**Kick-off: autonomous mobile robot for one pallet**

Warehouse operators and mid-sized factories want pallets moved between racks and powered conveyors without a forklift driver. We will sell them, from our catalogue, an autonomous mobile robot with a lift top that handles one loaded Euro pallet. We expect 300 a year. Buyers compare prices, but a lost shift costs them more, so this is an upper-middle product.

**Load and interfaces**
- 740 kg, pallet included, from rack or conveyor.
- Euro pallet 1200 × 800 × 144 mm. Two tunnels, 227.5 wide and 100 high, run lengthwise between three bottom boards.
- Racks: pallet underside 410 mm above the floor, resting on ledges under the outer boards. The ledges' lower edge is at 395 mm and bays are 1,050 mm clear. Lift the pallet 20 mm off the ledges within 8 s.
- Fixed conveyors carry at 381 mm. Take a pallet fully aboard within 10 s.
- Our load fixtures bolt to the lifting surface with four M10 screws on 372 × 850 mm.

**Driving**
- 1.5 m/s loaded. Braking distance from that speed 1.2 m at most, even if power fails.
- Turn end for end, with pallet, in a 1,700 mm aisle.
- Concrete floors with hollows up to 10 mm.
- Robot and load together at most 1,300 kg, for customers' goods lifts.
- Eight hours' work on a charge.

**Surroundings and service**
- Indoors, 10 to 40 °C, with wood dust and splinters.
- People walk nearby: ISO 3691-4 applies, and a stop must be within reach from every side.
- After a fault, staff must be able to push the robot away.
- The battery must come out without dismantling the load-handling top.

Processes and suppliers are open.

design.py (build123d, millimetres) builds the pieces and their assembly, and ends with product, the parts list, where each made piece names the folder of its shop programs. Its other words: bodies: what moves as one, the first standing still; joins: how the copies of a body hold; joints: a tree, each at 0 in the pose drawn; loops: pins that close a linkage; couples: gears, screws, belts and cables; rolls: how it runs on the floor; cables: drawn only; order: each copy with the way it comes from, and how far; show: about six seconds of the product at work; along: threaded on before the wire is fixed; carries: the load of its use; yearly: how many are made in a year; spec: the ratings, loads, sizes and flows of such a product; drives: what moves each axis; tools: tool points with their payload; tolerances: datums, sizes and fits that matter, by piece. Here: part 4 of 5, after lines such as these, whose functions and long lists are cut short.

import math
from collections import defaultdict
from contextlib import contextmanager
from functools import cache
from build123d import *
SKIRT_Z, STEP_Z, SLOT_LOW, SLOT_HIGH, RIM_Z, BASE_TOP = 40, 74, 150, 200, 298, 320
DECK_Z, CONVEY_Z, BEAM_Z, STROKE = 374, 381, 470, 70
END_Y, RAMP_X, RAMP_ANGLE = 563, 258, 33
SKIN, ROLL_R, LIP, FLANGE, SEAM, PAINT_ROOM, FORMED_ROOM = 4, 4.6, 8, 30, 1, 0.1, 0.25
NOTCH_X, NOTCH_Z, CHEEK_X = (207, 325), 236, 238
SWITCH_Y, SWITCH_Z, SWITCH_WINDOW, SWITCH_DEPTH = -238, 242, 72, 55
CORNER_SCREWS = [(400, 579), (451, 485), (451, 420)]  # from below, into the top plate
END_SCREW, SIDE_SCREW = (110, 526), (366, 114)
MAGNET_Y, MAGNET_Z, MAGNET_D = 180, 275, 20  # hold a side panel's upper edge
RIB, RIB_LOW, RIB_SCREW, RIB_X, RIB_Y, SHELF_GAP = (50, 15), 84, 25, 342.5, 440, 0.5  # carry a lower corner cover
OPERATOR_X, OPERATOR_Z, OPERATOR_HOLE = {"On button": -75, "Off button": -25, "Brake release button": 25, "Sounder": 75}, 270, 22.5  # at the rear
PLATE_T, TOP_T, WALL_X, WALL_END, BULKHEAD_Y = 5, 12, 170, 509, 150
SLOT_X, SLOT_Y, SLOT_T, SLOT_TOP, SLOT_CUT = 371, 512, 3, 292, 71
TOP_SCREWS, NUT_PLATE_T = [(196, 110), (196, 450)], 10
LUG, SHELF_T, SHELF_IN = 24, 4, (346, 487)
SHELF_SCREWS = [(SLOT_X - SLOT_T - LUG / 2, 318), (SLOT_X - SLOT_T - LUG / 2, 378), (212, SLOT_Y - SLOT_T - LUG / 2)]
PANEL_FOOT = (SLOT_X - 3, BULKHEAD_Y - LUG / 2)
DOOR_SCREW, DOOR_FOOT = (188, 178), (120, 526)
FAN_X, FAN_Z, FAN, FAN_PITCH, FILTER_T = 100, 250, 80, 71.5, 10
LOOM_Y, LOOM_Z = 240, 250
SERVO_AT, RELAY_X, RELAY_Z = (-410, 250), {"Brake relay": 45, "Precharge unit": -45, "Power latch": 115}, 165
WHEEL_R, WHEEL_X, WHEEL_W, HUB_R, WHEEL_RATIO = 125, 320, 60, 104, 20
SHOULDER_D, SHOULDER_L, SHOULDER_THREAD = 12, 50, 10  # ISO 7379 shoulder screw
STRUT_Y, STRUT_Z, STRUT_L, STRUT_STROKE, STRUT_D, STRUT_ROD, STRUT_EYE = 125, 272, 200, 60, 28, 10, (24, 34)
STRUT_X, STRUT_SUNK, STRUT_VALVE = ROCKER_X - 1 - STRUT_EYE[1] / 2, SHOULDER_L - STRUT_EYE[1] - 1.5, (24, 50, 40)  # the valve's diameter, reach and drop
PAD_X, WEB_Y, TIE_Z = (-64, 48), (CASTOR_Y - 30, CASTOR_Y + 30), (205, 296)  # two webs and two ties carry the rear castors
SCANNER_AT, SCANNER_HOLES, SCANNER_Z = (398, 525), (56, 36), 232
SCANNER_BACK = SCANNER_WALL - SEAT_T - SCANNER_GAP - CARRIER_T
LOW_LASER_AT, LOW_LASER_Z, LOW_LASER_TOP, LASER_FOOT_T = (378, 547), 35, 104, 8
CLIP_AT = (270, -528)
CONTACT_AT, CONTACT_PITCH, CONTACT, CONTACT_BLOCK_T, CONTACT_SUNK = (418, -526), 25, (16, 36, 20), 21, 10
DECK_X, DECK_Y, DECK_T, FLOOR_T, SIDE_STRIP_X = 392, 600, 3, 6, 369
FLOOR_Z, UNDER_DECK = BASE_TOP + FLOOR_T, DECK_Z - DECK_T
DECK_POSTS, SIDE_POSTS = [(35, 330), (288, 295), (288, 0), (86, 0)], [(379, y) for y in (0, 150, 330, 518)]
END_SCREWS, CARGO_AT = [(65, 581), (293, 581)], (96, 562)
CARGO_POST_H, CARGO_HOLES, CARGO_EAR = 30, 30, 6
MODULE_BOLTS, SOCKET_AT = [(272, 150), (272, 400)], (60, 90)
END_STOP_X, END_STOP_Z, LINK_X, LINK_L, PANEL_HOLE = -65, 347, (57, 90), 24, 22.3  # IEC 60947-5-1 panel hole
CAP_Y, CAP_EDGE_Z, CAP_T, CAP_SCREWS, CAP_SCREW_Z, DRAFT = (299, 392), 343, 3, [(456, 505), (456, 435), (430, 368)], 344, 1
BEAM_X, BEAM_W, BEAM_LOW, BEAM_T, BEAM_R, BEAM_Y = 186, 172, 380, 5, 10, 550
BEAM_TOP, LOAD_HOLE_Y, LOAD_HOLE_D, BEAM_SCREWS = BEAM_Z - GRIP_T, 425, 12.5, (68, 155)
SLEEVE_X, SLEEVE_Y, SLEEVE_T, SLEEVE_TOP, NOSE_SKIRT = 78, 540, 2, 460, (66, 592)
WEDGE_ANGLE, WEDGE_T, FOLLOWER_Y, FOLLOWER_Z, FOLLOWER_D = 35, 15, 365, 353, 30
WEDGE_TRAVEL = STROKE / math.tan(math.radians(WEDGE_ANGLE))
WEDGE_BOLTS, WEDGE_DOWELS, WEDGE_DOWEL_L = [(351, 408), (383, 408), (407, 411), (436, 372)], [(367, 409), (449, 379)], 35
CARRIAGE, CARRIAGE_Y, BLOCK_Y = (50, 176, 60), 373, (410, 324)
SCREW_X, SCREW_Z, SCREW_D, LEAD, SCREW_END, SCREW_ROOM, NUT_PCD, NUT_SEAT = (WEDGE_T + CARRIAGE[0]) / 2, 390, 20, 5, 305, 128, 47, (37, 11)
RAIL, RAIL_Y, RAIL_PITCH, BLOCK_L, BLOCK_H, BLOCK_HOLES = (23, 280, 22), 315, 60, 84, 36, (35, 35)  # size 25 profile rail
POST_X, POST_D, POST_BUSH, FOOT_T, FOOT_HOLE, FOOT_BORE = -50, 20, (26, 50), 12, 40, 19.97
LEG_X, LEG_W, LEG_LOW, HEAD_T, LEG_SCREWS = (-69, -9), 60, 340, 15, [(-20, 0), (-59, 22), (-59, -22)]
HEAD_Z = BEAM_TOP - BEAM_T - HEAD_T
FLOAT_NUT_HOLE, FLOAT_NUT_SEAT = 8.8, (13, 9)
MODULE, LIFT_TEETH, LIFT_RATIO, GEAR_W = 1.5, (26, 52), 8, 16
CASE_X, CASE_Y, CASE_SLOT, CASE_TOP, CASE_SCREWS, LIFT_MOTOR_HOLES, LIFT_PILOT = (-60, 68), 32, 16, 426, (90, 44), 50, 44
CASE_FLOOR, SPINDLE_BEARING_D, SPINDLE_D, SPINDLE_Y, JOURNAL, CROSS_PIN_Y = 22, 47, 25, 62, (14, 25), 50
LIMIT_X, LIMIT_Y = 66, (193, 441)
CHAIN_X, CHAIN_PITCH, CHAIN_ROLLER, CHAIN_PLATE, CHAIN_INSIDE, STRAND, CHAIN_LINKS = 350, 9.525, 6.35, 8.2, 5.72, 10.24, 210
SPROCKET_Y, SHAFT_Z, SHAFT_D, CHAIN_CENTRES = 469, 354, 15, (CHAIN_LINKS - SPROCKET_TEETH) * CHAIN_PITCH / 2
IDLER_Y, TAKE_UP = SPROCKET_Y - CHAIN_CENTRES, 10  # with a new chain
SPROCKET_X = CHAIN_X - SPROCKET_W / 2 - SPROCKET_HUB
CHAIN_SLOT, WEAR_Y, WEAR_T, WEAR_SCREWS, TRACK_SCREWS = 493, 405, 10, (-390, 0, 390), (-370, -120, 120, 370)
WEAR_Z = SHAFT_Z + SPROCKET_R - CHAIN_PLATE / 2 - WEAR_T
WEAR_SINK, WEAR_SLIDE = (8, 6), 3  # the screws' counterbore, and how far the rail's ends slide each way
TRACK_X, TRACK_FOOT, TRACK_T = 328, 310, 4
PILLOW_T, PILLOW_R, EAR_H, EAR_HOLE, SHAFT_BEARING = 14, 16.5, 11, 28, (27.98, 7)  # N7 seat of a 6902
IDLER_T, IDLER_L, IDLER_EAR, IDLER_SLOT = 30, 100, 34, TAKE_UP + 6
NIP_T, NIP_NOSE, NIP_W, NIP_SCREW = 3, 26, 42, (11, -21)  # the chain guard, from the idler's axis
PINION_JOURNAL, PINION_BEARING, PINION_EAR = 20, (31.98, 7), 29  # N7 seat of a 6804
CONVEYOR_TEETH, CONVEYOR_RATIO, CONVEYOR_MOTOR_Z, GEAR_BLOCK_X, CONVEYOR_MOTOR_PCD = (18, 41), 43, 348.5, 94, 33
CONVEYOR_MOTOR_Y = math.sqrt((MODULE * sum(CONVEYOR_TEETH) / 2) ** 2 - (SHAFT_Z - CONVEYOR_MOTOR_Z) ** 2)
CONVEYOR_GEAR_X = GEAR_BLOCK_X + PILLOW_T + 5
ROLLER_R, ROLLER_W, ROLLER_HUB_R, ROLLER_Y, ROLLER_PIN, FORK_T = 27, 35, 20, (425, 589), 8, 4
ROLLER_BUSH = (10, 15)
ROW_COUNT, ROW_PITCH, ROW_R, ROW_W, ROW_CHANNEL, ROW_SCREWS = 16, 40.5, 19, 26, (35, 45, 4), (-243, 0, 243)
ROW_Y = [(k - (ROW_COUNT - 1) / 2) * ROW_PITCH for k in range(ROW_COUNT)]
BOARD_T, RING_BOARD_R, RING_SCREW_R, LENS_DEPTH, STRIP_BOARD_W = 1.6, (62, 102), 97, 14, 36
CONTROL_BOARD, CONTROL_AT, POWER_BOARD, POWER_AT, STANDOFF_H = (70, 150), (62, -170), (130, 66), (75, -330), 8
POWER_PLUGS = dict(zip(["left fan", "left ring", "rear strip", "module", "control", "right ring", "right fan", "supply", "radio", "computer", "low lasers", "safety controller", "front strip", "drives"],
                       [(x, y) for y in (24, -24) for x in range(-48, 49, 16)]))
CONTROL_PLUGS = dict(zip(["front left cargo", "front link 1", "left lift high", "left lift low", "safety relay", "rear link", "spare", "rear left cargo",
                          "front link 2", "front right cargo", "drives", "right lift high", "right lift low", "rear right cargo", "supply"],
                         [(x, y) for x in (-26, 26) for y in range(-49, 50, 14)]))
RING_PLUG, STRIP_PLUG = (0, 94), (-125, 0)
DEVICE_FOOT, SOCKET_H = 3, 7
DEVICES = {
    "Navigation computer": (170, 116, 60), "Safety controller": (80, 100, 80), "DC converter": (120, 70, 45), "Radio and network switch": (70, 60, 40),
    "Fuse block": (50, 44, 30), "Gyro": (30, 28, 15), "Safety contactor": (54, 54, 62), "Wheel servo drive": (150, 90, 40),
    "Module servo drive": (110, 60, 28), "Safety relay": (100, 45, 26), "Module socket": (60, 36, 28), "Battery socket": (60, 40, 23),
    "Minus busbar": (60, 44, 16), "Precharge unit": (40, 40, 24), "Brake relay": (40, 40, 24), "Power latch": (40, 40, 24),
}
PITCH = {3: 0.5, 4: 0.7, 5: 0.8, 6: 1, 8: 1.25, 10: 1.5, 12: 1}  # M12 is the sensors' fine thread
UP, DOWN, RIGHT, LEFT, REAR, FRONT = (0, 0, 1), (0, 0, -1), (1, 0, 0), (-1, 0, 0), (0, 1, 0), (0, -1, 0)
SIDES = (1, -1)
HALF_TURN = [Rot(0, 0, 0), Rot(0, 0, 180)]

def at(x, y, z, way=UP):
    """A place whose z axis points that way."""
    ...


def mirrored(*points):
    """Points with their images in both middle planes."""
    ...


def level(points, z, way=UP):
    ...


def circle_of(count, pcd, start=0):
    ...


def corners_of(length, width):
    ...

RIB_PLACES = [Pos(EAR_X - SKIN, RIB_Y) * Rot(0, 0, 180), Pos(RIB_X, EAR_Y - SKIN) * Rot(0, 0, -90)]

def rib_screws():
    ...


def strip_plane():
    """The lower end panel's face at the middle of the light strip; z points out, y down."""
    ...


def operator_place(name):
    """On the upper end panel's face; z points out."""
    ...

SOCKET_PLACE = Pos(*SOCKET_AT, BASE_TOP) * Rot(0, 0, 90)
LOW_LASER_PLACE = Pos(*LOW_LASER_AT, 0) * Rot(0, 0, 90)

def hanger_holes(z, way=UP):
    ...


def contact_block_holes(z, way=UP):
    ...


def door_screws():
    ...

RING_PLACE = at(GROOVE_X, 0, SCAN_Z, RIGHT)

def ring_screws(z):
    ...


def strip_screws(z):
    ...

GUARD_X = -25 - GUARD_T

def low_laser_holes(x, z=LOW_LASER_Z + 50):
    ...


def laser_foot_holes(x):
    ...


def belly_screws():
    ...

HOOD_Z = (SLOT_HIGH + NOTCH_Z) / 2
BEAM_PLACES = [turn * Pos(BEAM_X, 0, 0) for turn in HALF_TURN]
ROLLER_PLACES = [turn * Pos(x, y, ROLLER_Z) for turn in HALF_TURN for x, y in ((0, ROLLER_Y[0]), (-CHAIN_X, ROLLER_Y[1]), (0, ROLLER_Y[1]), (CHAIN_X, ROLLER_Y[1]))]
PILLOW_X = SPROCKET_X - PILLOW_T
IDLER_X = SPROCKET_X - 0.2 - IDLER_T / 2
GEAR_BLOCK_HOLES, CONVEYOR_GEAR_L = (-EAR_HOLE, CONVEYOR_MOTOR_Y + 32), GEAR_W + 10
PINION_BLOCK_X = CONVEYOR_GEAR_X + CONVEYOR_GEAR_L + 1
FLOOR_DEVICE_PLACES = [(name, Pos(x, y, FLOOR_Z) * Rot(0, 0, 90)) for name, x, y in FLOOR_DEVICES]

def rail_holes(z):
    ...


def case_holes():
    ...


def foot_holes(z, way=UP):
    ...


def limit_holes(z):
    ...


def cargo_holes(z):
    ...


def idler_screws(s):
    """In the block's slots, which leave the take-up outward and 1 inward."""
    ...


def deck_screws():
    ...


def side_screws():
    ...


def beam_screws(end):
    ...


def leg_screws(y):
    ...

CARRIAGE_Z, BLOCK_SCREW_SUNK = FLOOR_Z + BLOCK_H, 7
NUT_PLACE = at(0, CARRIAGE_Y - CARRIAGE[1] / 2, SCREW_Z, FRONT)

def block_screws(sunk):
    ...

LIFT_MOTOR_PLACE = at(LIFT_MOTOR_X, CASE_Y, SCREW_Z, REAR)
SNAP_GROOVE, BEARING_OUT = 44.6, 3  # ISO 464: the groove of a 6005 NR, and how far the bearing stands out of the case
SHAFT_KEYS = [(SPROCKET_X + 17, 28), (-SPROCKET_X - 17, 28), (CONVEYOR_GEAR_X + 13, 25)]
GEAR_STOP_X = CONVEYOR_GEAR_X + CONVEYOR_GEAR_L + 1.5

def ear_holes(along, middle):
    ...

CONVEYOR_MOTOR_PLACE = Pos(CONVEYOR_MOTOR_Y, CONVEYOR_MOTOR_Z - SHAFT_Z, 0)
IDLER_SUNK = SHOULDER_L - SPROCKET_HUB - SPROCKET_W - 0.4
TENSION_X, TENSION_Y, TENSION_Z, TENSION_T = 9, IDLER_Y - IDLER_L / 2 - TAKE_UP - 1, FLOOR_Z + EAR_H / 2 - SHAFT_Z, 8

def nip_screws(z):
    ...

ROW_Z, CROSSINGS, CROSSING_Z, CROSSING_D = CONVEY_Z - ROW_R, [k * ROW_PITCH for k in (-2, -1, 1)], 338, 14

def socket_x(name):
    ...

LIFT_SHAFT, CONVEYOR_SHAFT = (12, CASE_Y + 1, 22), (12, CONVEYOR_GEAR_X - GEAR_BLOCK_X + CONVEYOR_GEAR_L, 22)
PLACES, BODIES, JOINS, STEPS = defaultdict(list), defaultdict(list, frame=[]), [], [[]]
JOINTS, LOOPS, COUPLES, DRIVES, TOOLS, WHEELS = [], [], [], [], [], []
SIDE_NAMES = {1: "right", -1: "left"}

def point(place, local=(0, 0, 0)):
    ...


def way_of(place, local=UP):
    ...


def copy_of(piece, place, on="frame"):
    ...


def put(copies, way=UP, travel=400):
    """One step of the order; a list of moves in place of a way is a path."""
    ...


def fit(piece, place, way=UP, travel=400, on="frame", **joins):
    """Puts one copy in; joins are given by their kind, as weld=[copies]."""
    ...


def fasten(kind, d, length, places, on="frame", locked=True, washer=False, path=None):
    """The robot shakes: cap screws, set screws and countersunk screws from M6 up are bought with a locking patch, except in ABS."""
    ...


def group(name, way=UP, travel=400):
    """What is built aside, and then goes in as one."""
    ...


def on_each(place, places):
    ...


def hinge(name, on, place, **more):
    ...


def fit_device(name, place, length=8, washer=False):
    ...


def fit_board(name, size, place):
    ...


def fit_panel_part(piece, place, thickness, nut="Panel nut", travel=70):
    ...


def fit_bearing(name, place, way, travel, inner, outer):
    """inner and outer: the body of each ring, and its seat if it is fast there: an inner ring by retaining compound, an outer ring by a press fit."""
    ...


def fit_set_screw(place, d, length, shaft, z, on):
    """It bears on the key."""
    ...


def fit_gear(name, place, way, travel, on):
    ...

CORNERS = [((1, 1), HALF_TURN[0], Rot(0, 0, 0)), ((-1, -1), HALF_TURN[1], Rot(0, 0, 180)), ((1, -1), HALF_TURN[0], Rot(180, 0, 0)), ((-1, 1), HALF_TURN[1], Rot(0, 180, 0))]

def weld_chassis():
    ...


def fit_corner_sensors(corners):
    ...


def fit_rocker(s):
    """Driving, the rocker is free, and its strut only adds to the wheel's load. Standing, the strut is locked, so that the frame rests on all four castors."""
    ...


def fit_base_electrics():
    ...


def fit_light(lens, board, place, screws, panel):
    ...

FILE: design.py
def fit_base_covers(corner_walls):
    under_rim = lambda points: fasten("Button", 5, 25, level(points, RIM_Z - SKIN, DOWN))
    with group("top", UP, 200):
        fit("Top plate", Location())
        fit_device("Module socket", SOCKET_PLACE, 12)
        for (sx, sy), turn, flip in CORNERS:
            hand = "" if sx == sy else " mirrored"
            fit("End rim" + hand, turn, DOWN, 50)
            fit("Side rim" + hand, turn, DOWN, 50)
            fasten("Countersunk", 5, 20, [at(sx * SIDE_SCREW[0], sy * SIDE_SCREW[1], RIM_Z + PAINT_ROOM, DOWN)])
            with group(f"upper corner {sx} {sy}", DOWN, 50):
                cover = fit("Upper corner cover" + hand, turn)
                fit("Notch cheek", Pos(0, 0, HOOD_Z) * flip * Pos(NOTCH_X[0], END_Y - 2), DOWN, 60, glue=[cover])
            under_rim([(sx * x, sy * y) for x, y in CORNER_SCREWS])
        fit("Upper end panel", HALF_TURN[1], DOWN, 120)
        with group("operator panel", DOWN, 120):
            fit("Operator panel", Location())
            for name in OPERATOR_X:
                fit_panel_part(name, operator_place(name) * Pos(0, 0, FORMED_ROOM), SKIN * way_of(operator_place(name))[1] + FORMED_ROOM)
        under_rim(mirrored(END_SCREW))
    fasten("Countersunk", 8, 25, level(mirrored(*TOP_SCREWS), BASE_TOP))
    for sx, turn in zip(SIDES, HALF_TURN):
        with group(f"{SIDE_NAMES[sx]} side panel", (sx, 0, 0), 150):
            panel = fit("Switch side panel" if sx > 0 else "Side panel", turn)
            lens = fit_light("Ring lens", "Ring light board", turn * RING_PLACE, ring_screws, panel)
            fit("Ring disc", turn * RING_PLACE, (sx, 0, 0), 30, glue=[lens])
            for sy in SIDES:
                fit("Pot magnet", at(sx * SLOT_X, sy * MAGNET_Y, MAGNET_Z, (sx, 0, 0)), (-sx, 0, 0), 30, glue=[panel], magnet=[corner_walls[sx, sy]])
        fasten("Button", 5, 10, level([(sx * PANEL_FOOT[0], s * PANEL_FOOT[1]) for s in SIDES], SKIRT_Z - PAINT_ROOM, DOWN))
    for (sx, sy), turn, _ in CORNERS:
        with group(f"lower corner {sx} {sy}", (sx, sy, 0), 300):
            cover = fit("Lower corner cover" + ("" if sx == sy else " mirrored"), turn)
            for k, place in enumerate(RIB_PLACES):
                place = Pos(sx * place.position.X, sy * place.position.Y) * Rot(0, 0, (90 + 90 * sx, -90 * sy)[k])
                with group(f"rib {sx} {sy} {k}", way_of(place, RIGHT), 30):
                    rib = fit("Cover rib", place, glue=[cover])
                    fit("Insert M5", place * Pos(RIB_SCREW, 0, SLOT_LOW - SHELF_T), UP, 15, press=[rib])  # melted in with a hot tool
            shelf = fit("Scanner shelf" if sx == sy else "Contact shelf" if sx > 0 else "Plain shelf", turn, UP, 30)
            fasten("Countersunk", 5, 12, level([(sx * x, sy * y) for x, y in rib_screws()], SLOT_LOW))
            if sy < 0:
                fit("Cable clip", at(sx * CLIP_AT[0], CLIP_AT[1], SLOT_LOW - SHELF_T, DOWN), DOWN, 30, glue=[shelf])
            if sx == sy:
                place = turn * LOW_LASER_PLACE
                with group(f"low laser {sy}", DOWN, 150):
                    fit("Low laser guard", place)
                    fit("Low laser", place, way_of(place, RIGHT), 80)
                    fit("Low laser foot", place, way_of(place, RIGHT), 80)
                    fasten("Cap", 4, 12, on_each(place, low_laser_holes(GUARD_X) + laser_foot_holes(GUARD_X)))
                fasten("Countersunk", 4, 10, on_each(place, hanger_holes(SLOT_LOW)))
            if (sx, sy) == (1, -1):
                place = Pos(*CONTACT_AT, SLOT_LOW - SHELF_T)
                fit("Contact block", place, (-1, 1, 0), 200)
                fasten("Cap", 4, 25, on_each(place, contact_block_holes(-CONTACT_BLOCK_T, DOWN)))
                put([copy_of("Charge contact", place * Pos(s * CONTACT_PITCH / 2, 0, -CONTACT_SUNK)) for s in SIDES], UP, 30)
                sleeves = on_each(place, level(mirrored((CONTACT_PITCH / 2, 9)), -CONTACT_BLOCK_T - 2))
                put([copy_of("Contact sleeve", p) for p in sleeves], DOWN, 20)
                fasten("Cap", 6, 20, [p * at(0, 0, 0, DOWN) for p in sleeves])
        fasten("Button", 5, 10, level([(sx * x, sy * y) for x, y in SHELF_SCREWS], SLOT_LOW - SHELF_T, DOWN))
    for sy, turn in zip(SIDES, HALF_TURN):
        with group(f"door {sy}", (0, sy, 0), 120):
            panel = fit("Lower end panel", turn)
            fit_light("Strip lens", "Strip light board", turn * strip_plane().location, strip_screws, panel)
            fit("End door", turn, UP, 80, glue=[panel])
        fasten("Button", 5, 12, on_each(turn, door_screws()))
        fasten("Button", 5, 10, level([(s * DOOR_FOOT[0], sy * DOOR_FOOT[1]) for s in SIDES], SKIRT_Z - PAINT_ROOM, DOWN))


def fit_lift(side, beam):
    """A left-hand and a right-hand screw, pinned into one spindle, draw two wedges together, which raise the beam."""
    lift, screw, rotor = f"{side} lift", f"{side} lift screw", f"{side} lift rotor"
    way = lambda local: way_of(beam, local)
    spindle_place, motor_place = beam * at(SCREW_X, 0, SCREW_Z, REAR) * Rot(0, 0, -90), beam * LIFT_MOTOR_PLACE
    with group(f"{side} gear case", UP, 150):
        fit("Lift gear case", beam)
        gear, lock_gear = fit_gear("Lift gear", beam * at(SCREW_X, GEAR_W - 1, SCREW_Z, FRONT) * Rot(0, 0, 90), UP, 100, screw)
        with group(f"{side} spindle", way(FRONT), 130):
            spindle = fit("Lift spindle", spindle_place, on=screw)
            fit("Key 8x7x25", spindle_place, UP, 20, screw)
        lock_gear()
        for end in SIDES:
            place = beam * at(SCREW_X, end * CASE_Y, SCREW_Z, (0, end, 0))
            with group(f"{side} spindle bearing {end}", way_of(place), 60):
                _, outer = fit_bearing("Spindle bearing", place, UP, 0, (screw, spindle), ("frame", None))
                fit("Bearing snap ring", place, way_of(place), 10, snap=[outer])
            fit("Circlip 25", place * Pos(0, 0, BEARING_OUT + 0.05) * Rot(0, 0, 90), way_of(place), 40, screw, snap=[spindle])
        with group(f"{side} lift motor", way(REAR), 60):
            turn = Rot(0, 0, -90)  # key up, and a gap towards the gear
            motor = put([copy_of("Lift gearmotor", motor_place), copy_of("Lift gearmotor shaft", motor_place * turn, rotor)])
            fit("Key 4x4x22", motor_place * turn * Pos(0, 0, LIFT_SHAFT[2] / 2 + 2 - LIFT_SHAFT[1]), way_of(motor_place * turn, RIGHT), 20, rotor)
            pinion, lock_pinion = fit_gear("Lift pinion", motor_place * turn * Pos(0, 0, -LIFT_SHAFT[1]), way(FRONT), 50, rotor)
            lock_pinion()
        fasten("Cap", 5, 20, on_each(motor_place, level(corners_of(LIFT_MOTOR_HOLES, LIFT_MOTOR_HOLES), 8)))
    fasten("Countersunk", 6, 16, on_each(beam, level(case_holes(), BASE_TOP, DOWN)))
    for y in LIMIT_Y:
        fit("Limit switch", beam * Pos(LIMIT_X, y, FLOOR_Z), UP, 60)
        fasten("Cap", 3, 25, on_each(beam * Pos(LIMIT_X, y, FLOOR_Z), limit_holes(20)))
    JOINTS.append({"name": lift, "type": "slide", "on": "frame", "moves": lift, "at": point(beam, (0, 0, BEAM_Z)), "axis": UP, "range": [0, STROKE]})
    hinge(screw, "frame", spindle_place)
    hinge(rotor, "frame", motor_place)
    for end, hand in zip(SIDES, ("right-hand", "left-hand")):
        outward = way((0, end, 0))
        wedge = f"{side} {'rear' if outward[1] > 0 else 'front'} wedge"
        follower, ends = wedge + " roller", HALF_TURN[end < 0]
        carriage_place = beam * Pos(SCREW_X, 0) * ends
        screw_place = beam * at(SCREW_X, 0, SCREW_Z, (0, end, 0)) * Rot(0, 0, -90 * end)
        fit("Profile rail", beam * Pos(SCREW_X, end * RAIL_Y, FLOOR_Z), UP, 100)
        fasten("Countersunk", 6, 16, on_each(beam * Pos(SCREW_X, end * RAIL_Y), rail_holes(BASE_TOP)))
        for y in BLOCK_Y:
            fit("Rail block", carriage_place * Pos(0, y, FLOOR_Z), way((0, -end, 0)), y - RAIL_Y + (RAIL[1] + BLOCK_L) / 2 + 5, wedge)
        with group(f"{wedge} carriage", [way((0, end * 40, 0)), [0, 0, 100]]):
            ball_screw, nut = put([copy_of(f"Ball screw {hand}", screw_place, screw), copy_of(f"Ball nut {hand}", carriage_place * NUT_PLACE, wedge)])
            fit("Lift carriage", carriage_place, outward, 40, wedge)
            fasten("Cap", 6, 20, on_each(carriage_place * NUT_PLACE, level(circle_of(4, NUT_PCD, 45), 10)), wedge)
        fit("Cross pin", screw_place * at(-12, 0, CROSS_PIN_Y, RIGHT), UP, 40, screw, press=[spindle])
        fasten("Cap", 6, 60, on_each(carriage_place, block_screws(BLOCK_SCREW_SUNK)), wedge)
        with group(f"{wedge} plate", [way((WEDGE_T - WEDGE_DOWEL_L - 2, 0, 0)), [0, 0, 150]]):
            plate = fit("Lift wedge", beam * ends, on=wedge)
            for y, z in WEDGE_DOWELS:
                fit("Wedge dowel", beam * at(-WEDGE_T / 2, end * y, z, RIGHT), way(RIGHT), WEDGE_T + 5, wedge, press=[plate])
        fasten("Cap", 6, 60, [beam * at(SCREW_X + CARRIAGE[0] / 2, end * y, z, RIGHT) for y, z in WEDGE_BOLTS], wedge)
        head, foot_place = beam * Pos(0, end * FOLLOWER_Y), beam * Pos(POST_X, end * FOLLOWER_Y, FLOOR_Z)
        stud_place = head * at(LEG_X[1], 0, FOLLOWER_Z, RIGHT)
        with group(f"{wedge} head", [way((-20, 0, 0)), [0, 0, 150]]):
            foot = fit("Post foot", foot_place)
            fit("Guide post", foot_place, UP, 30, press=[foot])
            with group(f"{wedge} leg", UP, 140):
                leg = fit("Head leg", head, on=lift)
                fit("Post bush", head * Pos(POST_X, 0, LEG_LOW), DOWN, 60, lift, press=[leg])
                put([copy_of("Follower stud", stud_place, lift), copy_of("Follower roller", stud_place, follower)], way(RIGHT), 30)
        fasten("Countersunk", 6, 16, on_each(foot_place, foot_holes(-FLOOR_T, DOWN)))
        fasten("Countersunk", 8, 20, [foot_place * at(0, 0, -FLOOR_T, DOWN)])
        with group(f"{wedge} head plate", UP, 50):
            plate = fit("Head plate" if end > 0 else "Head plate mirrored", beam * Pos(0, 0, HEAD_Z), on=lift)
            nuts = put([copy_of("Floating nut M6", p, lift) for p in on_each(beam, level(beam_screws(end), HEAD_Z + FLOAT_NUT_SEAT[1], DOWN))], DOWN, 20)
            JOINS.extend([floating, plate, "press"] for floating in nuts)
        fasten("Countersunk", 6, 25, on_each(beam, level(leg_screws(end * FOLLOWER_Y), HEAD_Z + HEAD_T)), lift)
        JOINTS.append({"name": wedge, "type": "slide", "on": "frame", "moves": wedge, "at": point(carriage_place, (0, CARRIAGE_Y, CARRIAGE_Z)), "axis": way((0, -end, 0)), "range": [0, round(WEDGE_TRAVEL)]})
        hinge(follower, lift, stud_place * Pos(0, 0, 9))
        slope = math.radians(WEDGE_ANGLE)
        LOOPS.append({"between": [wedge, follower], "type": "slot", "at": point(stud_place, (0, 0, 9)), "axis": way(RIGHT), "along": way((0, end * math.cos(slope), math.sin(slope)))})
        COUPLES.append({"follows": screw, "drive": wedge, "ratio": 360 / LEAD, "between": [ball_screw, nut], "unit": True})
    COUPLES.append({"follows": rotor, "drive": screw, "ratio": -LIFT_TEETH[1] / LIFT_TEETH[0], "between": [pinion, gear]})
    DRIVES.append({"joint": lift, "by": motor, "rated": 9000, "peak": 14000, "speed": 12, "brake": True})


def fit_conveyor(floor):
    shaft, rotor = "conveyor", "conveyor rotor"
    along = lambda x, s=1, y=SPROCKET_Y: at(s * x, y, SHAFT_Z, (s, 0, 0))
    keyed, hub_first = Rot(0, 0, 90), Pos(0, 0, CONVEYOR_GEAR_L) * Rot(180, 0, 0)
    small, large = CONVEYOR_TEETH
    line = math.degrees(math.atan2(CONVEYOR_MOTOR_Z - SHAFT_Z, CONVEYOR_MOTOR_Y))
    mesh = (line + 180 - (90 - line) * large / small + 180 / small - 90) % (360 / small) + 90  # a gap of the pinion meets a tooth of the gear
    block_place, far_place = along(GEAR_BLOCK_X), at(PINION_BLOCK_X + PILLOW_T, SPROCKET_Y + CONVEYOR_MOTOR_Y, SHAFT_Z, LEFT)
    motor_place, sprockets = block_place * CONVEYOR_MOTOR_PLACE * Rot(0, 0, mesh), {}
    with group("cross shaft", UP, 150):
        cross = fit("Cross shaft", along(0) * keyed, on=shaft)
        fit("Stop pin", along(GEAR_STOP_X) * keyed * at(0, -10, 0, REAR), FRONT, 30, shaft, press=[cross])
        fit("Key 5x5x25", along(SHAFT_KEYS[2][0]) * keyed, UP, 20, shaft)
        gear, lock_gear = fit_gear("Conveyor gear", along(CONVEYOR_GEAR_X) * keyed * hub_first, LEFT, 520, shaft)
        lock_gear()
        fit("Shaft collar", along(GEAR_BLOCK_X + PILLOW_T), LEFT, 520, shaft)
        with group("conveyor drive", LEFT, 520):
            gear_block = fit("Conveyor gear block", block_place)
            fit_bearing("Shaft bearing", block_place * Pos(0, 0, PILLOW_T - 7), RIGHT, 20, (shaft, cross), ("frame", gear_block))
            motor = put([copy_of("Conveyor gearmotor", block_place * CONVEYOR_MOTOR_PLACE * Rot(180, 0, 0)), copy_of("Conveyor gearmotor shaft", motor_place * Rot(180, 0, 0), rotor)], LEFT, 60)
            fasten("Cap", 4, 20, on_each(block_place * CONVEYOR_MOTOR_PLACE, level(circle_of(4, CONVEYOR_MOTOR_PCD, 45), PILLOW_T)))
            fit("Key 4x4x22", motor_place * Pos(0, 0, CONVEYOR_SHAFT[1] - CONVEYOR_SHAFT[2] / 2 - 2), way_of(motor_place, RIGHT), 20, rotor)
            pinion, lock_pinion = fit_gear("Conveyor pinion", motor_place * Pos(0, 0, CONVEYOR_GEAR_X - GEAR_BLOCK_X) * hub_first, RIGHT, 40, rotor)
            lock_pinion()
        with group("pinion block", RIGHT, 20):
            pinion_block = fit("Pinion block", far_place)
            fit_bearing("Pinion bearing", far_place * Pos(0, CONVEYOR_MOTOR_Z - SHAFT_Z, PILLOW_T - PINION_BEARING[1]), LEFT, 20, (rotor, pinion), ("frame", pinion_block))
        for s in SIDES:
            with group(f"{SIDE_NAMES[s]} pillow block", (s, 0, 0), 70):
                pillow = fit("Pillow block", along(PILLOW_X, s))
                fit_bearing("Shaft bearing", along(SPROCKET_X - 7, s), (s, 0, 0), 20, (shaft, cross), ("frame", pillow))
            fit("Key 5x5x28", along(SHAFT_KEYS[0][0], s) * keyed, UP, 20, shaft)
            sprockets[s] = fit("Drive sprocket", along(SPROCKET_X, s) * keyed, (s, 0, 0), 50, shaft)
            fit_set_screw(along(SPROCKET_X, s) * keyed, 4, 4, SHAFT_D, 6, shaft)
    fasten("Cap", 5, 16, on_each(block_place, ear_holes(GEAR_BLOCK_HOLES, PILLOW_T / 2)) + [along(PILLOW_X, s) * p for s in SIDES for p in ear_holes((-EAR_HOLE, EAR_HOLE), PILLOW_T / 2)])
    fasten("Cap", 5, 16, on_each(far_place, ear_holes((-PINION_EAR, PINION_EAR), PILLOW_T / 2)))
    hinge(shaft, "frame", along(0))
    hinge(rotor, "frame", motor_place)
    COUPLES.append({"follows": rotor, "drive": shaft, "ratio": -large / small, "between": [pinion, gear]})
    DRIVES.append({"joint": shaft, "by": motor, "rated": 27, "peak": 45, "speed": 425, "brake": True})
    for s, turn in zip(SIDES, HALF_TURN):
        idler, place = f"{SIDE_NAMES[s]} idler", along(IDLER_X, s, IDLER_Y)
        fit("Return strip", Pos(s * CHAIN_X, 0, FLOOR_Z), UP, 20, glue=[floor])
        fit("Chain track", turn, UP, 100)
        fasten("Cap", 5, 10, [at(s * TRACK_FOOT, y, FLOOR_Z + TRACK_T) for y in TRACK_SCREWS], washer=True)
        fit("Wear rail", Pos(s * CHAIN_X, 0, WEAR_Z), UP, 50)
        fasten("Cap", 4, 8, [at(s * CHAIN_X, y, WEAR_Z + WEAR_T - WEAR_SINK[1]) for y in WEAR_SCREWS])
        with group(idler, UP, 100):
            fit("Idler block", place)
            fit("Chain guard" if s > 0 else "Chain guard mirrored", place * Pos(0, 0, IDLER_T / 2), (s, 0, 0), 20)
            fasten("Countersunk", 4, 10, on_each(place, nip_screws(IDLER_T / 2 + NIP_T)))
            with group(f"{idler} sprocket", (s, 0, 0), 20):
                sprocket = fit("Idler sprocket", along(SPROCKET_X, s, IDLER_Y) * keyed, on=idler)
                fit("Idler bush", along(SPROCKET_X, s, IDLER_Y), (s, 0, 0), 50, idler, press=[sprocket])
            fit("Shoulder screw", place * Pos(0, 0, IDLER_T / 2 - IDLER_SUNK), (s, 0, 0), 70)
        fasten("Cap", 5, 30, [at(s * (IDLER_X + TENSION_X), TENSION_Y - TENSION_T, SHAFT_Z + TENSION_Z, FRONT)], path=[[0, -32, 0], [0, 0, 80]])
        fasten("Cap", 5, 16, level(idler_screws(s), FLOOR_Z + EAR_H))
        chain = copy_of("Chain", Pos(s * CHAIN_X, SPROCKET_Y - CHAIN_CENTRES / 2, SHAFT_Z))
        STEPS[-1].append({"put": [chain], "in_place": "wound"})
        hinge(idler, "frame", at(s * CHAIN_X, IDLER_Y, SHAFT_Z, RIGHT))
        COUPLES.append({"follows": idler, "drive": shaft, "between": [sprocket, sprockets[s]], "belt": chain})


def fit_rollers(forks):
    for k, (place, fork) in enumerate(zip(ROLLER_PLACES, forks), 1):
        roller, axis = f"yellow roller {k}", place * at(0, 0, 0, RIGHT)
        with group(roller, UP, 80):
            hub = fit("Roller hub", axis, on=roller)
            fit("Roller tyre", axis, RIGHT, 50, roller, overmould=[hub])
            for way in (UP, DOWN):
                fit("Roller bush", axis * at(0, 0, 0, way) * Pos(0, 0, ROLLER_W / 2 - ROLLER_BUSH[1]), way_of(axis, way), 30, roller, press=[hub])
        fit("Roller pin", axis * Pos(0, 0, -22.5), way_of(axis), 50, press=[fork])
        hinge(roller, "frame", axis)
    channel = fit("Roller channel", Pos(0, 0, FLOOR_Z), UP, 80)
    for s in SIDES:
        grommets = put([copy_of("Grommet", at(s * ROW_CHANNEL[0] / 2, y, CROSSING_Z, (s, 0, 0))) for y in CROSSINGS], (s, 0, 0), 15)
        JOINS.extend([grommet, channel, "snap"] for grommet in grommets)
    fasten("Cap", 5, 10, [at(0, y, FLOOR_Z + ROW_CHANNEL[2]) for y in ROW_SCREWS], washer=True)
    axes = {f"centre roller {k}": at(0, y, ROW_Z, RIGHT) for k, y in enumerate(ROW_Y, 1)}
    put([copy_of("Centre roller", axis, roller) for roller, axis in axes.items()], UP, 60)
    pins = put([copy_of("Centre pin", axis * Pos(0, 0, -ROW_CHANNEL[0] / 2)) for axis in axes.values()], RIGHT, 40)
    JOINS.extend([pin, channel, "press"] for pin in pins)
    for roller, axis in axes.items():
        hinge(roller, "frame", axis)

def build_module():
    floor = fit("Module floor", Location())
    forks = [fit("Roller fork", place, UP, 80, weld=[floor]) for place in ROLLER_PLACES]
    for s, turn in zip(SIDES, HALF_TURN):
        fit("Tension lug", Pos(s * (IDLER_X + TENSION_X), TENSION_Y, FLOOR_Z), UP, 80, weld=[floor])
        with group(f"end wall {s}", (0, -s, 0), 80):
            wall = fit("Module end wall", turn)
            nuts = put([copy_of("Clinch nut M4", turn * at(e * x, -y, UNDER_DECK - DECK_T, DOWN)) for x, y in END_SCREWS for e in SIDES], DOWN, 10)
        JOINS.extend([[wall, floor, "weld"]] + [[nut, wall, "press"] for nut in nuts])
    fit_rollers(forks)
    for s, turn in zip(SIDES, HALF_TURN):
        face = lambda x: turn * at(x, -DECK_Y, END_STOP_Z, FRONT)
        fit("Stop collar", face(END_STOP_X), (0, -s, 0), 30)
        fit_panel_part("End stop button", face(END_STOP_X) * Pos(0, 0, 1.5), DECK_T + 1.5)
        for x, piece in zip(LINK_X, ("Link sensor" if s > 0 else "Reset button", "Link sensor")):
            fit_panel_part(piece, face(x), DECK_T)
    fit_conveyor(floor)
    for s, beam in zip(SIDES, BEAM_PLACES):
        fit_lift(SIDE_NAMES[s], beam)
    for name, place in FLOOR_DEVICE_PLACES:
        fit_device(name, place)
    fit_board("Module control board", CONTROL_BOARD, Pos(*CONTROL_AT, FLOOR_Z))
    posts = [Pos(*centre) * p for centre in mirrored(CARGO_AT) for p in cargo_holes(FLOOR_Z)]
    put([copy_of("Sensor post", p) for p in posts], UP, 60)
    put([copy_of("Cargo sensor", p) for p in level(mirrored(CARGO_AT), FLOOR_Z + CARGO_POST_H)], UP, 60)
    fasten("Cap", 3, 12, [p * Pos(0, 0, CARGO_POST_H + CARGO_EAR) for p in posts])
    put([copy_of("Deck post", p) for p in level(mirrored(*DECK_POSTS, *SIDE_POSTS), FLOOR_Z)], UP, 60)


def close_module():
    fasten("Cap", 8, 16, level(mirrored(*MODULE_BOLTS), FLOOR_Z))
    for s, turn, beam in zip(SIDES, HALF_TURN, BEAM_PLACES):
        side, lift = SIDE_NAMES[s], f"{SIDE_NAMES[s]} lift"
        fit("Side cover", turn, UP, 100)
        for piece in ("Corner cap", "Corner cap mirrored"):
            fit(piece, turn, UP, 80)
        fasten("Cap", 4, 30, on_each(turn, level([p for p in mirrored(*CAP_SCREWS) if p[0] > 0], CAP_SCREW_Z)), locked=False)
        with group(f"{side} deck", UP, 200):
            deck = fit("Deck cover", turn)
            for end in HALF_TURN:
                fit("Beam skirt", beam * end, UP, 100, weld=[deck])
                fit("Nose skirt", beam * end, UP, 100, weld=[deck])
        fasten("Countersunk", 4, 8, on_each(turn, level(deck_screws() + side_screws(), DECK_Z)))
        with group(f"{side} beam", UP, 150):
            shell = fit("Beam shell", beam, on=lift)
            for end in HALF_TURN:
                fit("Beam nose", beam * end * Pos(0, BEAM_Y, BEAM_LOW), way_of(beam * end, REAR), 50, lift, weld=[shell])
            for end in HALF_TURN:
                fit("End grip pad", beam * end * Pos(0, 0, BEAM_TOP), UP, 20, lift, glue=[shell])
            grip = fit("Middle grip pad", beam * Pos(0, 0, BEAM_TOP), UP, 20, lift, glue=[shell])
        fasten("Countersunk", 6, 16, on_each(beam, level(beam_screws(1) + beam_screws(-1), BEAM_TOP)), lift)
        put([copy_of("Blanking plug", beam * Pos(0, end * LOAD_HOLE_Y, BEAM_TOP), lift) for end in SIDES], UP, 25)
        TOOLS.append({"on": grip, "at": point(beam, (0, 0, BEAM_Z)), "payload_kg": PAYLOAD / 2})


PAYLOAD = 740

chassis_corners = weld_chassis()
fit_corner_sensors(chassis_corners)
for robot_side in SIDES:
    fit_rocker(robot_side)
fit("Belly plate", Location(), DOWN, 60)
fasten("Countersunk", 6, 10, belly_screws())
fit_base_electrics()
fit_base_covers(chassis_corners)
with group("module", UP, 200):
    build_module()
close_module()


# ======================================================================== Cables

CABLES = []
RED, DARK, ORANGE, GREEN, YELLOW, PALE = "#c0281e plastic", "black rubber", "#e8741c plastic", "#3f8f4a plastic", "#d9bd1f plastic", "#8a8d92 plastic"
BEND = 3.5  # diameters
LANE_X, LANE_Z = 11, [LOOM_Z + 14 * k - 4 for k in range(-2, 3)]  # the grid of ways through the centre bulkheads
OVER_BAR, OVER_TRAY, ROUND_WALL_Y, IN_CLIP = 268, 165, WALL_END + 12, SLOT_LOW - SHELF_T - 6.5
ON_FLOOR, UNDER_COVER = FLOOR_Z + 6, UNDER_DECK - 5
to = dict


def cable(d, finish, start, end, *corners, on="frame"):
    """From plug to plug: a number is a run straight out of the first, to(...) a run to the next corner. If its far end is on a
    rocker, it hangs in a free bow from the last corner. The ties that bundle the looms are not drawn."""
    points, out = [start.position], Vector(*way_of(end))
    for corner in corners:
        moved = isinstance(corner, dict)
        points.append(Vector(*[corner.get(k, v) for k, v in zip("xyz", points[-1])]) if moved else points[-1] + Vector(*way_of(start)) * corner)
    if on == "frame":
        before = end.position + out * (points[-1] - end.position).dot(out)
        points += [before] * ((before - points[-1]).length > 0.1) + [end.position]
    ways = [(b - a).normalized() for a, b in zip(points, points[1:])]
    through = [("frame", points[0], ways[0])]
    for corner, a, b in zip(points[1:], ways, ways[1:]):
        reach = BEND * d * math.tan(math.radians(a.get_angle(b)) / 2)
        through += [("frame", corner - a * reach, a), ("frame", corner + b * reach, b)]
    through.append(("frame", points[-1], ways[-1]))
    if on != "frame":
        through += [(on, end.position + out * 2 * d, -out), (on, end.position, -out)]
    CABLES.append({"d": d, "finish": finish, "through": [[body, [round(v, 2) + 0 for v in p], [round(v, 4) + 0 for v in way]] for body, p, way in through]})


def socket(name, end, offset=0, copy=0):
    return PLACES[name][copy] * at(end * socket_x(name), offset, DEVICES[name][2] + SOCKET_H)


def side_socket(name, end, offset=0, copy=0):
    """Under the deck the plugs lie flat."""
    return PLACES[name][copy] * at(end * (socket_x(name) + 5), offset, DEVICES[name][2] + SOCKET_H / 2, (end, 0, 0))


def relay_socket(name, side, rise):
    """On the front bulkhead: side 1 is its right strip."""
    return socket(name, -side, -rise)


def in_line(end, y):
    """The corner from which a cable runs straight into a plug that faces along y."""
    return to(x=end.position.X, y=y, z=end.position.Z)


def back_of(name, copy=0, depth=0, x=0, y=0):
    return PLACES[name][copy] * at(x, y, -depth, DOWN)


def power_plug(name):
    return PLACES["Power board"][0] * at(*POWER_PLUGS[name], BOARD_T)


def control_plug(name):
    return PLACES["Module control board"][0] * at(*CONTROL_PLUGS[name], BOARD_T)


def wire_battery():
    battery, bar = lambda x, y=0: back_of("Battery socket", x=x, y=y), lambda end, offset: socket("Minus busbar", end, offset)
    contactor, switch = lambda copy, end, offset=0: socket("Safety contactor", end, offset, copy), lambda x: back_of("Main switch", 0, SWITCH_DEPTH, x, 16)
    module, converter = lambda x: back_of("Module socket", x=x), lambda end, offset: socket("DC converter", end, offset)
    fuse = lambda end, amps: socket("Fuse block", end, {100: 0, 20: -13, 10: 13}[amps])
    cable(8, RED, battery(12, 6), fuse(-1, 100), 60, to(x=LANE_X, z=LANE_Z[1]), to(y=-268))
    cable(8, DARK, battery(-12, 6), bar(-1, 11), 50, to(z=185), to(y=-90), to(x=-16, z=109))
    cable(8, RED, switch(-15), fuse(1, 100), 16, to(x=268, y=-268, z=OVER_BAR))
    cable(8, RED, switch(15), contactor(1, 1), 16, to(x=268, y=-215, z=OVER_BAR))
    cable(8, RED, contactor(1, -1), contactor(0, 1), to(z=OVER_TRAY))
    for end, offset, lead in ((1, -14, relay_socket("Precharge unit", 1, -8)), (-1, 4, relay_socket("Precharge unit", -1, -8))):
        cable(4, RED, contactor(0, end, offset), lead, to(z=lead.position.Z))
    cable(5, RED, contactor(1, 1, -14), fuse(-1, 10), to(z=OVER_TRAY - 20))
    latch = lambda side, rise: relay_socket("Power latch", side, rise)
    cable(5, RED, fuse(1, 10), latch(1, -9), to(z=RELAY_Z - 9))
    cable(5, RED, converter(1, 14), latch(1, -1), to(z=RELAY_Z - 1))
    cable(3, DARK, converter(1, 7), latch(1, 7), to(z=RELAY_Z + 7))
    cable(5, DARK, bar(-1, 0), converter(1, 0), 45, to(x=-LANE_X, z=LANE_Z[0]), to(y=-270))
    for k, s in enumerate(SIDES):
        cable(8, RED, contactor(0, -1, s * 5 - 9), socket("Wheel servo drive", s, -28, k), to(z=222), to(x=s * 60, y=-400), to(y=-471))
        cable(8, DARK, bar(s, -11), socket("Wheel servo drive", s, -4, k), 32, to(x=s * 2 * LANE_X, z=LANE_Z[2]), to(y=-471))
    cable(6, RED, contactor(0, -1, 12), fuse(-1, 20), to(z=OVER_TRAY + 36))
    cable(6, RED, fuse(1, 20), module(-16), to(z=LANE_Z[4]), to(x=0, y=-215), to(y=0))
    cable(6, DARK, bar(1, 0), module(-6), 50, to(z=LANE_Z[3]), to(x=0, y=30))
    contact = lambda s: at(CONTACT_AT[0] + s * CONTACT_PITCH / 2, CONTACT_AT[1] - s * 9, SLOT_LOW - SHELF_T - CONTACT_BLOCK_T - 8, DOWN)
    cable(8, RED, contact(1), battery(0, -7), 35, to(x=370), to(x=305, z=IN_CLIP), to(x=235), to(x=150, z=110), to(x=100, y=-495), to(z=190), to(x=0, y=-300, z=LANE_Z[0]), to(y=105))
    cable(8, DARK, contact(-1), bar(1, 11), 31, to(x=360, y=-ROUND_WALL_Y), to(x=300, z=IN_CLIP), to(x=235), to(x=160, z=118), to(x=120, y=-495), to(z=185), to(x=LANE_X, y=-300, z=LANE_Z[0]), to(y=-80))
    cable(4, PALE, battery(-12, -7), socket("Navigation computer", 1, 40), 35, to(x=-LANE_X, z=LANE_Z[1]), to(y=-300))


def wire_wheels():
    for k, s in enumerate(SIDES):
        drive, rocker = lambda z: socket("Wheel servo drive", -s, z - SERVO_AT[1], k), f"{SIDE_NAMES[s]} rocker"
        ends = [PLACES["Wheel motor"][k] * at(0, 72, -42, REAR), PLACES["Wheel brake"][k] * at(0, 45, -20, REAR), PLACES["Wheel encoder"][k] * at(0, 19, -8, REAR)]
        through = lambda z: [to(x=s * 3 * LANE_X, z=z), to(y=20 - BULKHEAD_Y)]
        cable(8, ORANGE, drive(LANE_Z[3]), ends[0], *through(LANE_Z[3]), on=rocker)
        lead = relay_socket("Brake relay", s, 9)
        cable(4, DARK, drive(LANE_Z[2]), lead, to(x=s * 42), to(y=-310), in_line(lead, -245))
        cable(4, DARK, relay_socket("Brake relay", s, 3), ends[1], 16, *through(LANE_Z[2]), on=rocker)
        cable(5, GREEN, socket("Safety controller", s, 18), ends[2], to(z=OVER_TRAY + 22), to(x=s * 3 * LANE_X, y=-330, z=LANE_Z[1]), to(y=20 - BULKHEAD_Y), on=rocker)
        cable(5, GREEN, drive(LANE_Z[1]), socket("Safety controller", s, 30), to(x=s * 60), to(z=OVER_TRAY + 12))
        cable(5, YELLOW, socket("Wheel servo drive", s, 24, k), socket("Safety controller", s, -36), to(x=s * 45), to(z=OVER_TRAY + 30))
        cable(4, PALE, drive(LANE_Z[4] + 10), socket("Navigation computer", 1, -20 + s * 10), to(x=s * 24), to(y=-400))
        valve = PLACES["Rocker strut"][k] * at(0, -STRUT_VALVE[1], -STRUT_VALVE[2], FRONT)
        cable(3, YELLOW, socket("Safety controller", s, -30), valve, to(z=OVER_TRAY + 20), to(x=s * 95, y=-380), to(y=-290, z=OVER_BAR + 8), to(x=s * 150, y=-212), to(x=s * 280),
              to(x=s * 314, y=-180, z=LOOM_Z + 10), to(y=-130), to(x=s * STRUT_X, y=-80, z=OVER_BAR), to(y=-20), on=f"{SIDE_NAMES[s]} strut")


def wire_safety():
    safety = lambda end, offset: socket("Safety controller", end, offset)
    for k, ((sx, sy), _, _) in enumerate(CORNERS):
        inboard = [15, to(x=sx * 275, z=82), to(x=sx * (WALL_X - 7))]
        onward = [to(z=LANE_Z[0]), to(x=sx * 2 * LANE_X), to(y=-280), to(y=-330, z=OVER_TRAY + 20)] if sy > 0 else [to(z=OVER_TRAY + 10), to(y=-290)]
        cable(4, YELLOW, back_of("Side stop button", k, 42), safety(sx, 24 + 12 * (sy < 0)), *inboard, *onward)
    for k, s in enumerate(SIDES):
        onward = [to(x=2 * LANE_X), to(y=-260), to(y=-350, z=OVER_TRAY + 28)] if s > 0 else [to(x=-60)]
        cable(6, YELLOW, PLACES["Safety scanner"][k] * at(-SCANNER_BACK, 0, SCANNER_Z, LEFT), safety(s, 12), 42, to(z=LANE_Z[4]), to(y=s * (LOOM_Y + 15)), *onward)
        cable(4, YELLOW, socket("Safety contactor", 1 - 2 * k, 14, k), safety(-s, 0), to(z=OVER_TRAY + 15))
        cable(3, DARK, back_of("Antenna", k, 10), socket("Radio and network switch", -s, 14), 20, to(x=-s * 285, y=-450, z=OVER_BAR - 6), to(y=-LOOM_Y + 10 + 24 * k))
    lead = relay_socket("Precharge unit", 1, 8)
    cable(3, YELLOW, safety(1, 6), lead, to(z=OVER_TRAY + 32), to(x=100, y=-340), in_line(lead, -245))
    lead = relay_socket("Brake relay", 1, -6)
    cable(5, YELLOW, safety(-1, -6), lead, to(z=OVER_TRAY + 38), to(x=-10, y=-380), in_line(lead, -290))
    cable(6, YELLOW, safety(-1, -12), back_of("Module socket", x=6), to(z=LANE_Z[4]), to(x=LANE_X, y=-300), to(y=30))
    cable(5, GREEN, safety(-1, -24), socket("Navigation computer", 1, -20), to(z=OVER_TRAY))


def wire_operator_panel():
    """Over the battery, through both ties, and through the top row of both centre windows."""
    latch, safety = lambda rise: relay_socket("Power latch", -1, rise), lambda end, offset: socket("Safety controller", end, offset)
    leads = [("On button", -4, PALE, latch(8)), ("On button", 4, YELLOW, safety(-1, 6)), ("Off button", 0, PALE, latch(0)), ("Brake release button", 0, YELLOW, safety(-1, -18)), ("Sounder", 0, DARK, safety(1, -24))]
    for k, (name, pin, finish, end) in enumerate(leads):
        onward = [to(y=-235 - 8 * k), in_line(end, -235 - 8 * k)] if finish == PALE else [to(y=-330), to(y=-370, z=OVER_TRAY + 32)]
        cable(3, finish, back_of(name, 0, 42, pin), end, 15, to(x=(k - 2) * 8, y=WEB_Y[1] + 20, z=LOOM_Z + 10), to(y=WEB_Y[0] - 20), to(y=300, z=LANE_Z[4] + 7), *onward)
    cable(3, PALE, socket("Navigation computer", -1, 0), latch(-8), to(z=RELAY_Z - 8), to(x=latch(-8).position.X, y=-330))


def wire_small_loads():
    computer, low = lambda end, offset: socket("Navigation computer", end, offset), OVER_TRAY - 25
    cable(6, DARK, socket("DC converter", 1, -16), power_plug("supply"), to(z=low))
    cable(4, DARK, power_plug("computer"), computer(1, 20), to(z=low + 10))
    cable(4, PALE, power_plug("control"), computer(1, 0), to(z=low + 18))
    cable(4, DARK, power_plug("radio"), socket("Radio and network switch", 1, -12), to(z=low + 10))
    cable(4, DARK, power_plug("safety controller"), socket("Safety controller", 1, -12), to(z=OVER_TRAY + 5))
    logic = lambda s, offset: socket("Wheel servo drive", s, offset, s < 0)
    cable(5, DARK, power_plug("drives"), logic(1, 10), to(z=OVER_TRAY + 5), to(x=92, y=-400, z=SERVO_AT[1] + 10), to(y=-471))
    cable(4, DARK, logic(1, 34), logic(-1, 34), 40)
    cable(5, DARK, power_plug("module"), back_of("Module socket", x=16), to(z=LANE_Z[3]), to(x=LANE_X, y=-220), to(y=50))
    cable(5, GREEN, socket("Radio and network switch", -1, -12), computer(-1, 30), to(z=low + 10))
    cable(3, PALE, socket("Gyro", -1), computer(1, 48), to(z=low))
    laser = lambda copy, x: PLACES["Low laser"][copy] * at(x, 0, LOW_LASER_TOP)
    cable(4, DARK, laser(0, -20), power_plug("low lasers") * Pos(2.5, 0), to(z=IN_CLIP - 2), to(x=335), to(x=305, y=460), to(z=OVER_BAR - 4), to(y=LOOM_Y), to(x=140),
          to(x=2 * LANE_X, z=LANE_Z[3]), to(y=-250), to(x=50, y=-310, z=OVER_TRAY + 45))
    cable(4, GREEN, laser(0, -12), computer(-1, -30), to(z=IN_CLIP - 2), to(x=330), to(x=295, y=460), to(z=OVER_BAR), to(y=LOOM_Y - 12), to(x=140),
          to(x=2 * LANE_X, z=LANE_Z[1]), to(y=-215), to(x=-70, y=-300, z=OVER_TRAY + 28))
    cable(4, DARK, laser(1, -20), power_plug("low lasers") * Pos(-2.5, 0), to(z=130), to(x=-335), to(x=-295, y=-ROUND_WALL_Y, z=IN_CLIP), to(x=-140), to(x=-110, y=-497), to(z=OVER_TRAY + 8))
    cable(4, GREEN, laser(1, -12), computer(-1, -46), to(z=122), to(x=-335), to(x=-295, y=CLIP_AT[1], z=IN_CLIP), to(x=-125), to(x=-95, y=-497), to(z=OVER_TRAY + 5))
    cable(4, PALE, computer(1, 30), back_of("Module socket", x=16, y=9), to(z=LANE_Z[4]), to(x=-LANE_X, y=-300), to(y=SOCKET_AT[1] + 16))
    cable(3, DARK, back_of("Strip light board", 1, 0, *STRIP_PLUG), power_plug("front strip"), 25, to(z=OVER_TRAY + 15, y=-495))
    cable(3, DARK, back_of("Strip light board", 0, 0, *STRIP_PLUG), power_plug("rear strip"), 40, to(z=LOOM_Z - 6), to(x=-LANE_X, y=WEB_Y[1] + 25), to(y=WEB_Y[0] - 20), to(x=-2 * LANE_X, y=300, z=LANE_Z[4]), to(y=-230))
    for k, s in enumerate(SIDES):
        cable(3, DARK, PLACES["Fan"][1 - k] * at(0, FAN / 2, 12, REAR), power_plug(f"{SIDE_NAMES[s]} fan"), 14, to(y=-205), to(z=low + 8))
        cable(3, DARK, back_of("Ring light board", k, 0, *RING_PLUG), power_plug(f"{SIDE_NAMES[s]} ring"), to(x=s * 325), to(y=-90), to(y=-130, z=LOOM_Z + 8), to(y=-180),
              to(x=s * 290, y=-202, z=OVER_BAR - 4), to(x=s * 80))


def wire_module():
    feed, drive, relay = (lambda end, offset, copy=0, name=name: side_socket(name, end, offset, copy) for name in ("Module socket", "Module servo drive", "Safety relay"))
    inner, lane = BEAM_X - SLEEVE_X + 6, 100
    for finish, rise in ((RED, 2), (DARK, -2)):
        pole = Pos(0, 0, rise)
        cable(4, finish, pole * feed(-1, -7), pole * drive(1, 16), 22, to(x=inner), to(y=-45), to(x=135, y=-70, z=357.5 + rise))
        cable(4, finish, pole * feed(1, -7), pole * drive(-1, -16, 2), 25, to(x=32, z=CROSSING_Z + rise), to(y=CROSSINGS[2]), to(x=-44), to(y=100), to(y=125, z=357.5 + rise))
        cable(4, finish, pole * drive(1, 16, 2), pole * drive(1, -16, 1), 25)
    cable(4, PALE, feed(-1, 0), control_plug("supply"), 25, to(y=10, z=UNDER_COVER - 2))
    cable(4, YELLOW, feed(-1, 7), relay(1, -10), 20, to(y=10, z=CROSSING_Z), to(y=CROSSINGS[1]), to(x=-50), to(y=-65), to(y=-90, z=355.5))
    cable(3, YELLOW, relay(1, 10), drive(-1, 0, 2), 60, to(x=-60, y=0, z=357.5))
    cable(3, YELLOW, drive(-1, 16, 2), drive(-1, -16, 1), to(y=55))
    cable(3, YELLOW, relay(1, 0), drive(1, 4), 15, to(y=CROSSINGS[0], z=CROSSING_Z + 3), to(x=lane), to(x=inner + 10, y=-55, z=357.5), to(x=147))
    cable(4, PALE, drive(-1, 16), control_plug("drives"), 20, to(x=lane + 8, z=UNDER_COVER))
    cable(3, PALE, drive(-1, 8, 2), drive(1, 10), to(y=60), to(y=-20, z=CROSSING_Z - 2), to(y=CROSSINGS[0]), to(x=lane), to(x=inner + 6, y=-63, z=357.5), to(x=141))
    cable(3, PALE, drive(-1, 22, 2), drive(-1, -22, 1), to(y=70))
    cable(3, YELLOW, relay(-1, -10), control_plug("safety relay"), to(y=-345), to(x=24), to(y=-290), to(y=-260, z=UNDER_COVER))
    for k, s in enumerate(SIDES):
        cable(6, ORANGE, PLACES["Lift gearmotor"][k] * at(0, 30, 120, REAR), drive(s, -s * 12, k), to(z=ON_FLOOR + 1), to(x=s * (inner + 6), y=s * 90), to(y=-s * 20), to(y=-s * 58, z=357.5))
    cable(6, ORANGE, PLACES["Conveyor gearmotor"][0] * at(0, 0, 215), drive(1, 0, 2), 45, to(y=485, z=ON_FLOOR + 1), to(y=435), to(x=-lane), to(y=330), to(x=-60, y=285, z=357.5))
    cable(4, YELLOW, back_of("End stop button", 0, 42), relay(-1, 0), 40, to(x=-60, y=-400, z=355.5))
    cable(4, YELLOW, back_of("End stop button", 1, 42), relay(-1, 10), to(y=543), to(x=160), to(y=505, z=ON_FLOOR), to(y=428), to(x=lane), to(y=372), to(x=-lane - 6), to(y=-265), to(x=-70, z=355.5))
    cargo = lambda k, s: PLACES["Cargo sensor"][k] * at(0, s * 7, CARGO_EAR, (0, s, 0))
    rear_left = lambda k: [to(x=-200 - 5 * k), to(y=500, z=ON_FLOOR - 2), to(y=465 - 4 * k), to(x=-90 + 5 * k), to(y=362 - 5 * k), to(x=21 + 3.5 * k), to(y=-50), to(y=-85, z=UNDER_COVER)]
    cable(3, PALE, cargo(0, 1), control_plug("front left cargo"), to(y=-375), to(x=30), to(y=-345), to(x=22, y=-300, z=UNDER_COVER))
    cable(3, PALE, cargo(1, -1), control_plug("rear left cargo"), 12, *rear_left(2))
    cable(3, PALE, cargo(2, 1), control_plug("front right cargo"), to(y=-340), to(y=-290, z=UNDER_COVER))
    cable(3, PALE, cargo(3, -1), control_plug("rear right cargo"), 12, to(x=168), to(y=500, z=ON_FLOOR - 2), to(y=422), to(x=lane + 6), to(y=-20), to(y=-60, z=UNDER_COVER))
    for k in range(2):
        cable(3, PALE, back_of("Link sensor", k, LINK_L), control_plug(f"front link {k + 1}"), to(y=-340), to(y=-290, z=UNDER_COVER))
    cable(3, YELLOW, back_of("Reset button", 0, 42), relay(-1, 5), to(y=542), *rear_left(0)[:3], to(x=-lane - 11), to(y=-275), to(x=-65, z=355.5))
    cable(3, PALE, back_of("Link sensor", 2, LINK_L), control_plug("rear link"), to(y=548), *rear_left(1))
    for k, (side, state) in enumerate((side, state) for side in ("right", "left") for state in ("high", "low")):
        s, y = (1 if side == "right" else -1), 165 - 6 * (k % 2)
        switch = PLACES["Limit switch"][k] * at(0, -15, 4 + 4 * (k % 2), FRONT)
        across = [to(y=-y), to(x=-lane + 6), to(y=-360 + 6 * (k % 2)), to(x=26), to(y=-300), to(y=-270, z=UNDER_COVER)] if s < 0 else [to(y=y), to(x=lane - 4), to(y=-40), to(y=-80, z=UNDER_COVER)]
        cable(3, PALE, switch, control_plug(f"{side} lift {state}"), *([12, to(x=s * 266, y=s * 390)] if k % 2 else []), *across)


wire_battery()
wire_wheels()
wire_safety()
wire_operator_panel()
wire_small_loads()
wire_module()


# ======================================================================== Pieces

S235, S355, C45, ALLOY, SHEET_AL, BAR_AL = "mild steel S235", "structural steel S355", "steel C45", "alloy steel 42CrMo4", "aluminium 5052-H32", "aluminium 6061-T6"
SILVER, GREY, BLACK, ZINC, BRIGHT = "#c6cad4 paint", "#464b53 paint", "#1b1c1f paint", "zinc steel", "steel"
MADE = [
    ("ABS", SILVER, ["Lower corner cover", "Lower corner cover mirrored", "Upper corner cover", "Upper corner cover mirrored", "Lower end panel", "Upper end panel", "Operator panel", "Notch cheek"]),
    ("ABS", GREY, ["Side panel", "Switch side panel", "Ring disc"]),
    ("ABS", "#3c4047 plastic", ["End rim", "End rim mirrored", "Side rim", "Side rim mirrored"]),
    ("ABS", "#2a2c31 plastic", ["Antenna hood", "Cover rib"]),
    ("ABS", "#1b1c1f plastic", ["Corner cap", "Corner cap mirrored"]),
    ("acrylic", "#a8ecff plastic", ["Ring lens", "Strip lens"]),
    ("FR4", "#1d6b3c plastic", ["Ring light board", "Strip light board", "Power board", "Module control board"]),
    (SHEET_AL, GREY, ["Top plate", "Scanner shelf", "Plain shelf", "Contact shelf", "End door"]),
    (SHEET_AL, "aluminium", ["Electronics tray", "Low laser foot", "Belly plate"]),
    (S235, "#e8c517 paint", ["Stop bracket", "Switch plate"]),
    (S235, GREY, ["Main wall", "Centre bulkhead", "Wheel bulkhead", "Floor pan", "Scanner corner wall", "Plain corner wall", "Cover lug", "Nut plate", "Scanner seat"]),
    (S355, GREY, ["Pivot lug", "Pivot web", "Pivot tube", "Stop bar", "Strut lug", "Castor pad", "Castor web", "Castor tie", "Rocker", "Rocker mirrored"]),
    (S235, BLACK, ["Scanner carrier", "Chain guard", "Chain guard mirrored", "Low laser guard", "Module floor", "Module end wall", "Deck cover", "Beam skirt", "Nose skirt", "Side cover", "Beam shell", "Roller fork", "Tension lug"]),
    ("cast steel", BLACK, ["Beam nose"]),
    (S235, ZINC, ["Head plate", "Head plate mirrored", "Chain track"]),
    (S355, ZINC, ["Post foot"]),
    (C45, ZINC, ["Pin keeper", "Drive flange", "Wheel hub"]),
    (C45, "blackened steel", ["Lift pinion", "Lift gear", "Conveyor pinion", "Conveyor gear", "Drive sprocket", "Idler sprocket", "Lift spindle"]),
    (ALLOY, BRIGHT, ["Pivot pin", "Wheel axle", "Cross shaft"]),
    ("hardened shaft steel", BRIGHT, ["Guide post"]),
    ("wear steel 450 HB", "blackened steel", ["Lift wedge"]),
    (BAR_AL, "aluminium", ["Head leg", "Lift carriage", "Lift gear case", "Pillow block", "Conveyor gear block", "Pinion block", "Idler block", "Roller hub"]),
    ("aluminium 6063-T6", "aluminium", ["Roller channel"]),
    ("copper", "copper", ["Charge contact", "Contact sleeve"]),
    ("acetal (POM)", "black plastic", ["Centre roller", "Battery runner", "Battery guide"]),
    ("phenolic laminate", "black plastic", ["Contact block"]),
    ("HDPE", "#26282b plastic", ["Wear rail"]),
    ("rubber NBR", "#e07a3c plastic", ["Drive tyre"]),
    ("TPU", "#f5a81c plastic", ["Roller tyre"]),
    ("rubber CR", "#303134 plastic", ["End grip pad", "Middle grip pad"]),
]


def threads(places, d, depth, male=False, pitch=None):
    return [{"male": male, "d": d, "pitch": pitch or PITCH[d], "from": point(p), "to": point(p, (0, 0, -depth))} for p in places]


def bought(name, grams, finish="black plastic", material=None, threads=()):
    return {"bought": name, "grams": grams, "finish": finish, **({"material": material} if material else {}), **({"threads": list(threads)} if threads else {})}


ORIGIN = [Location()]
MAIN_SWITCH = "rotary main switch 80 V 100 A, single-hole mounting, lockable handle"
M22 = threads(ORIGIN, 22, 20, True, 1.5)
CASTOR = "twin-wheel swivel castor 100 mm, 500 kg, polyurethane on cast iron, sealed bearings, top plate with four holes for M8"
STRUT = f"lockable gas strut 400 N, stroke {STRUT_STROKE}, eyes {SHOULDER_D}; its 24 V 8 W solenoid valve, with a monitoring contact, locks it both ways to 4 kN"
REDUCER = f"planetary gearbox 115, two stages, {WHEEL_RATIO}:1, 170 N m"
WHEEL_MOTOR = "brushless servo motor 48 V 1000 W, 3.2 N m at 3000 rpm, with Hall sensors"
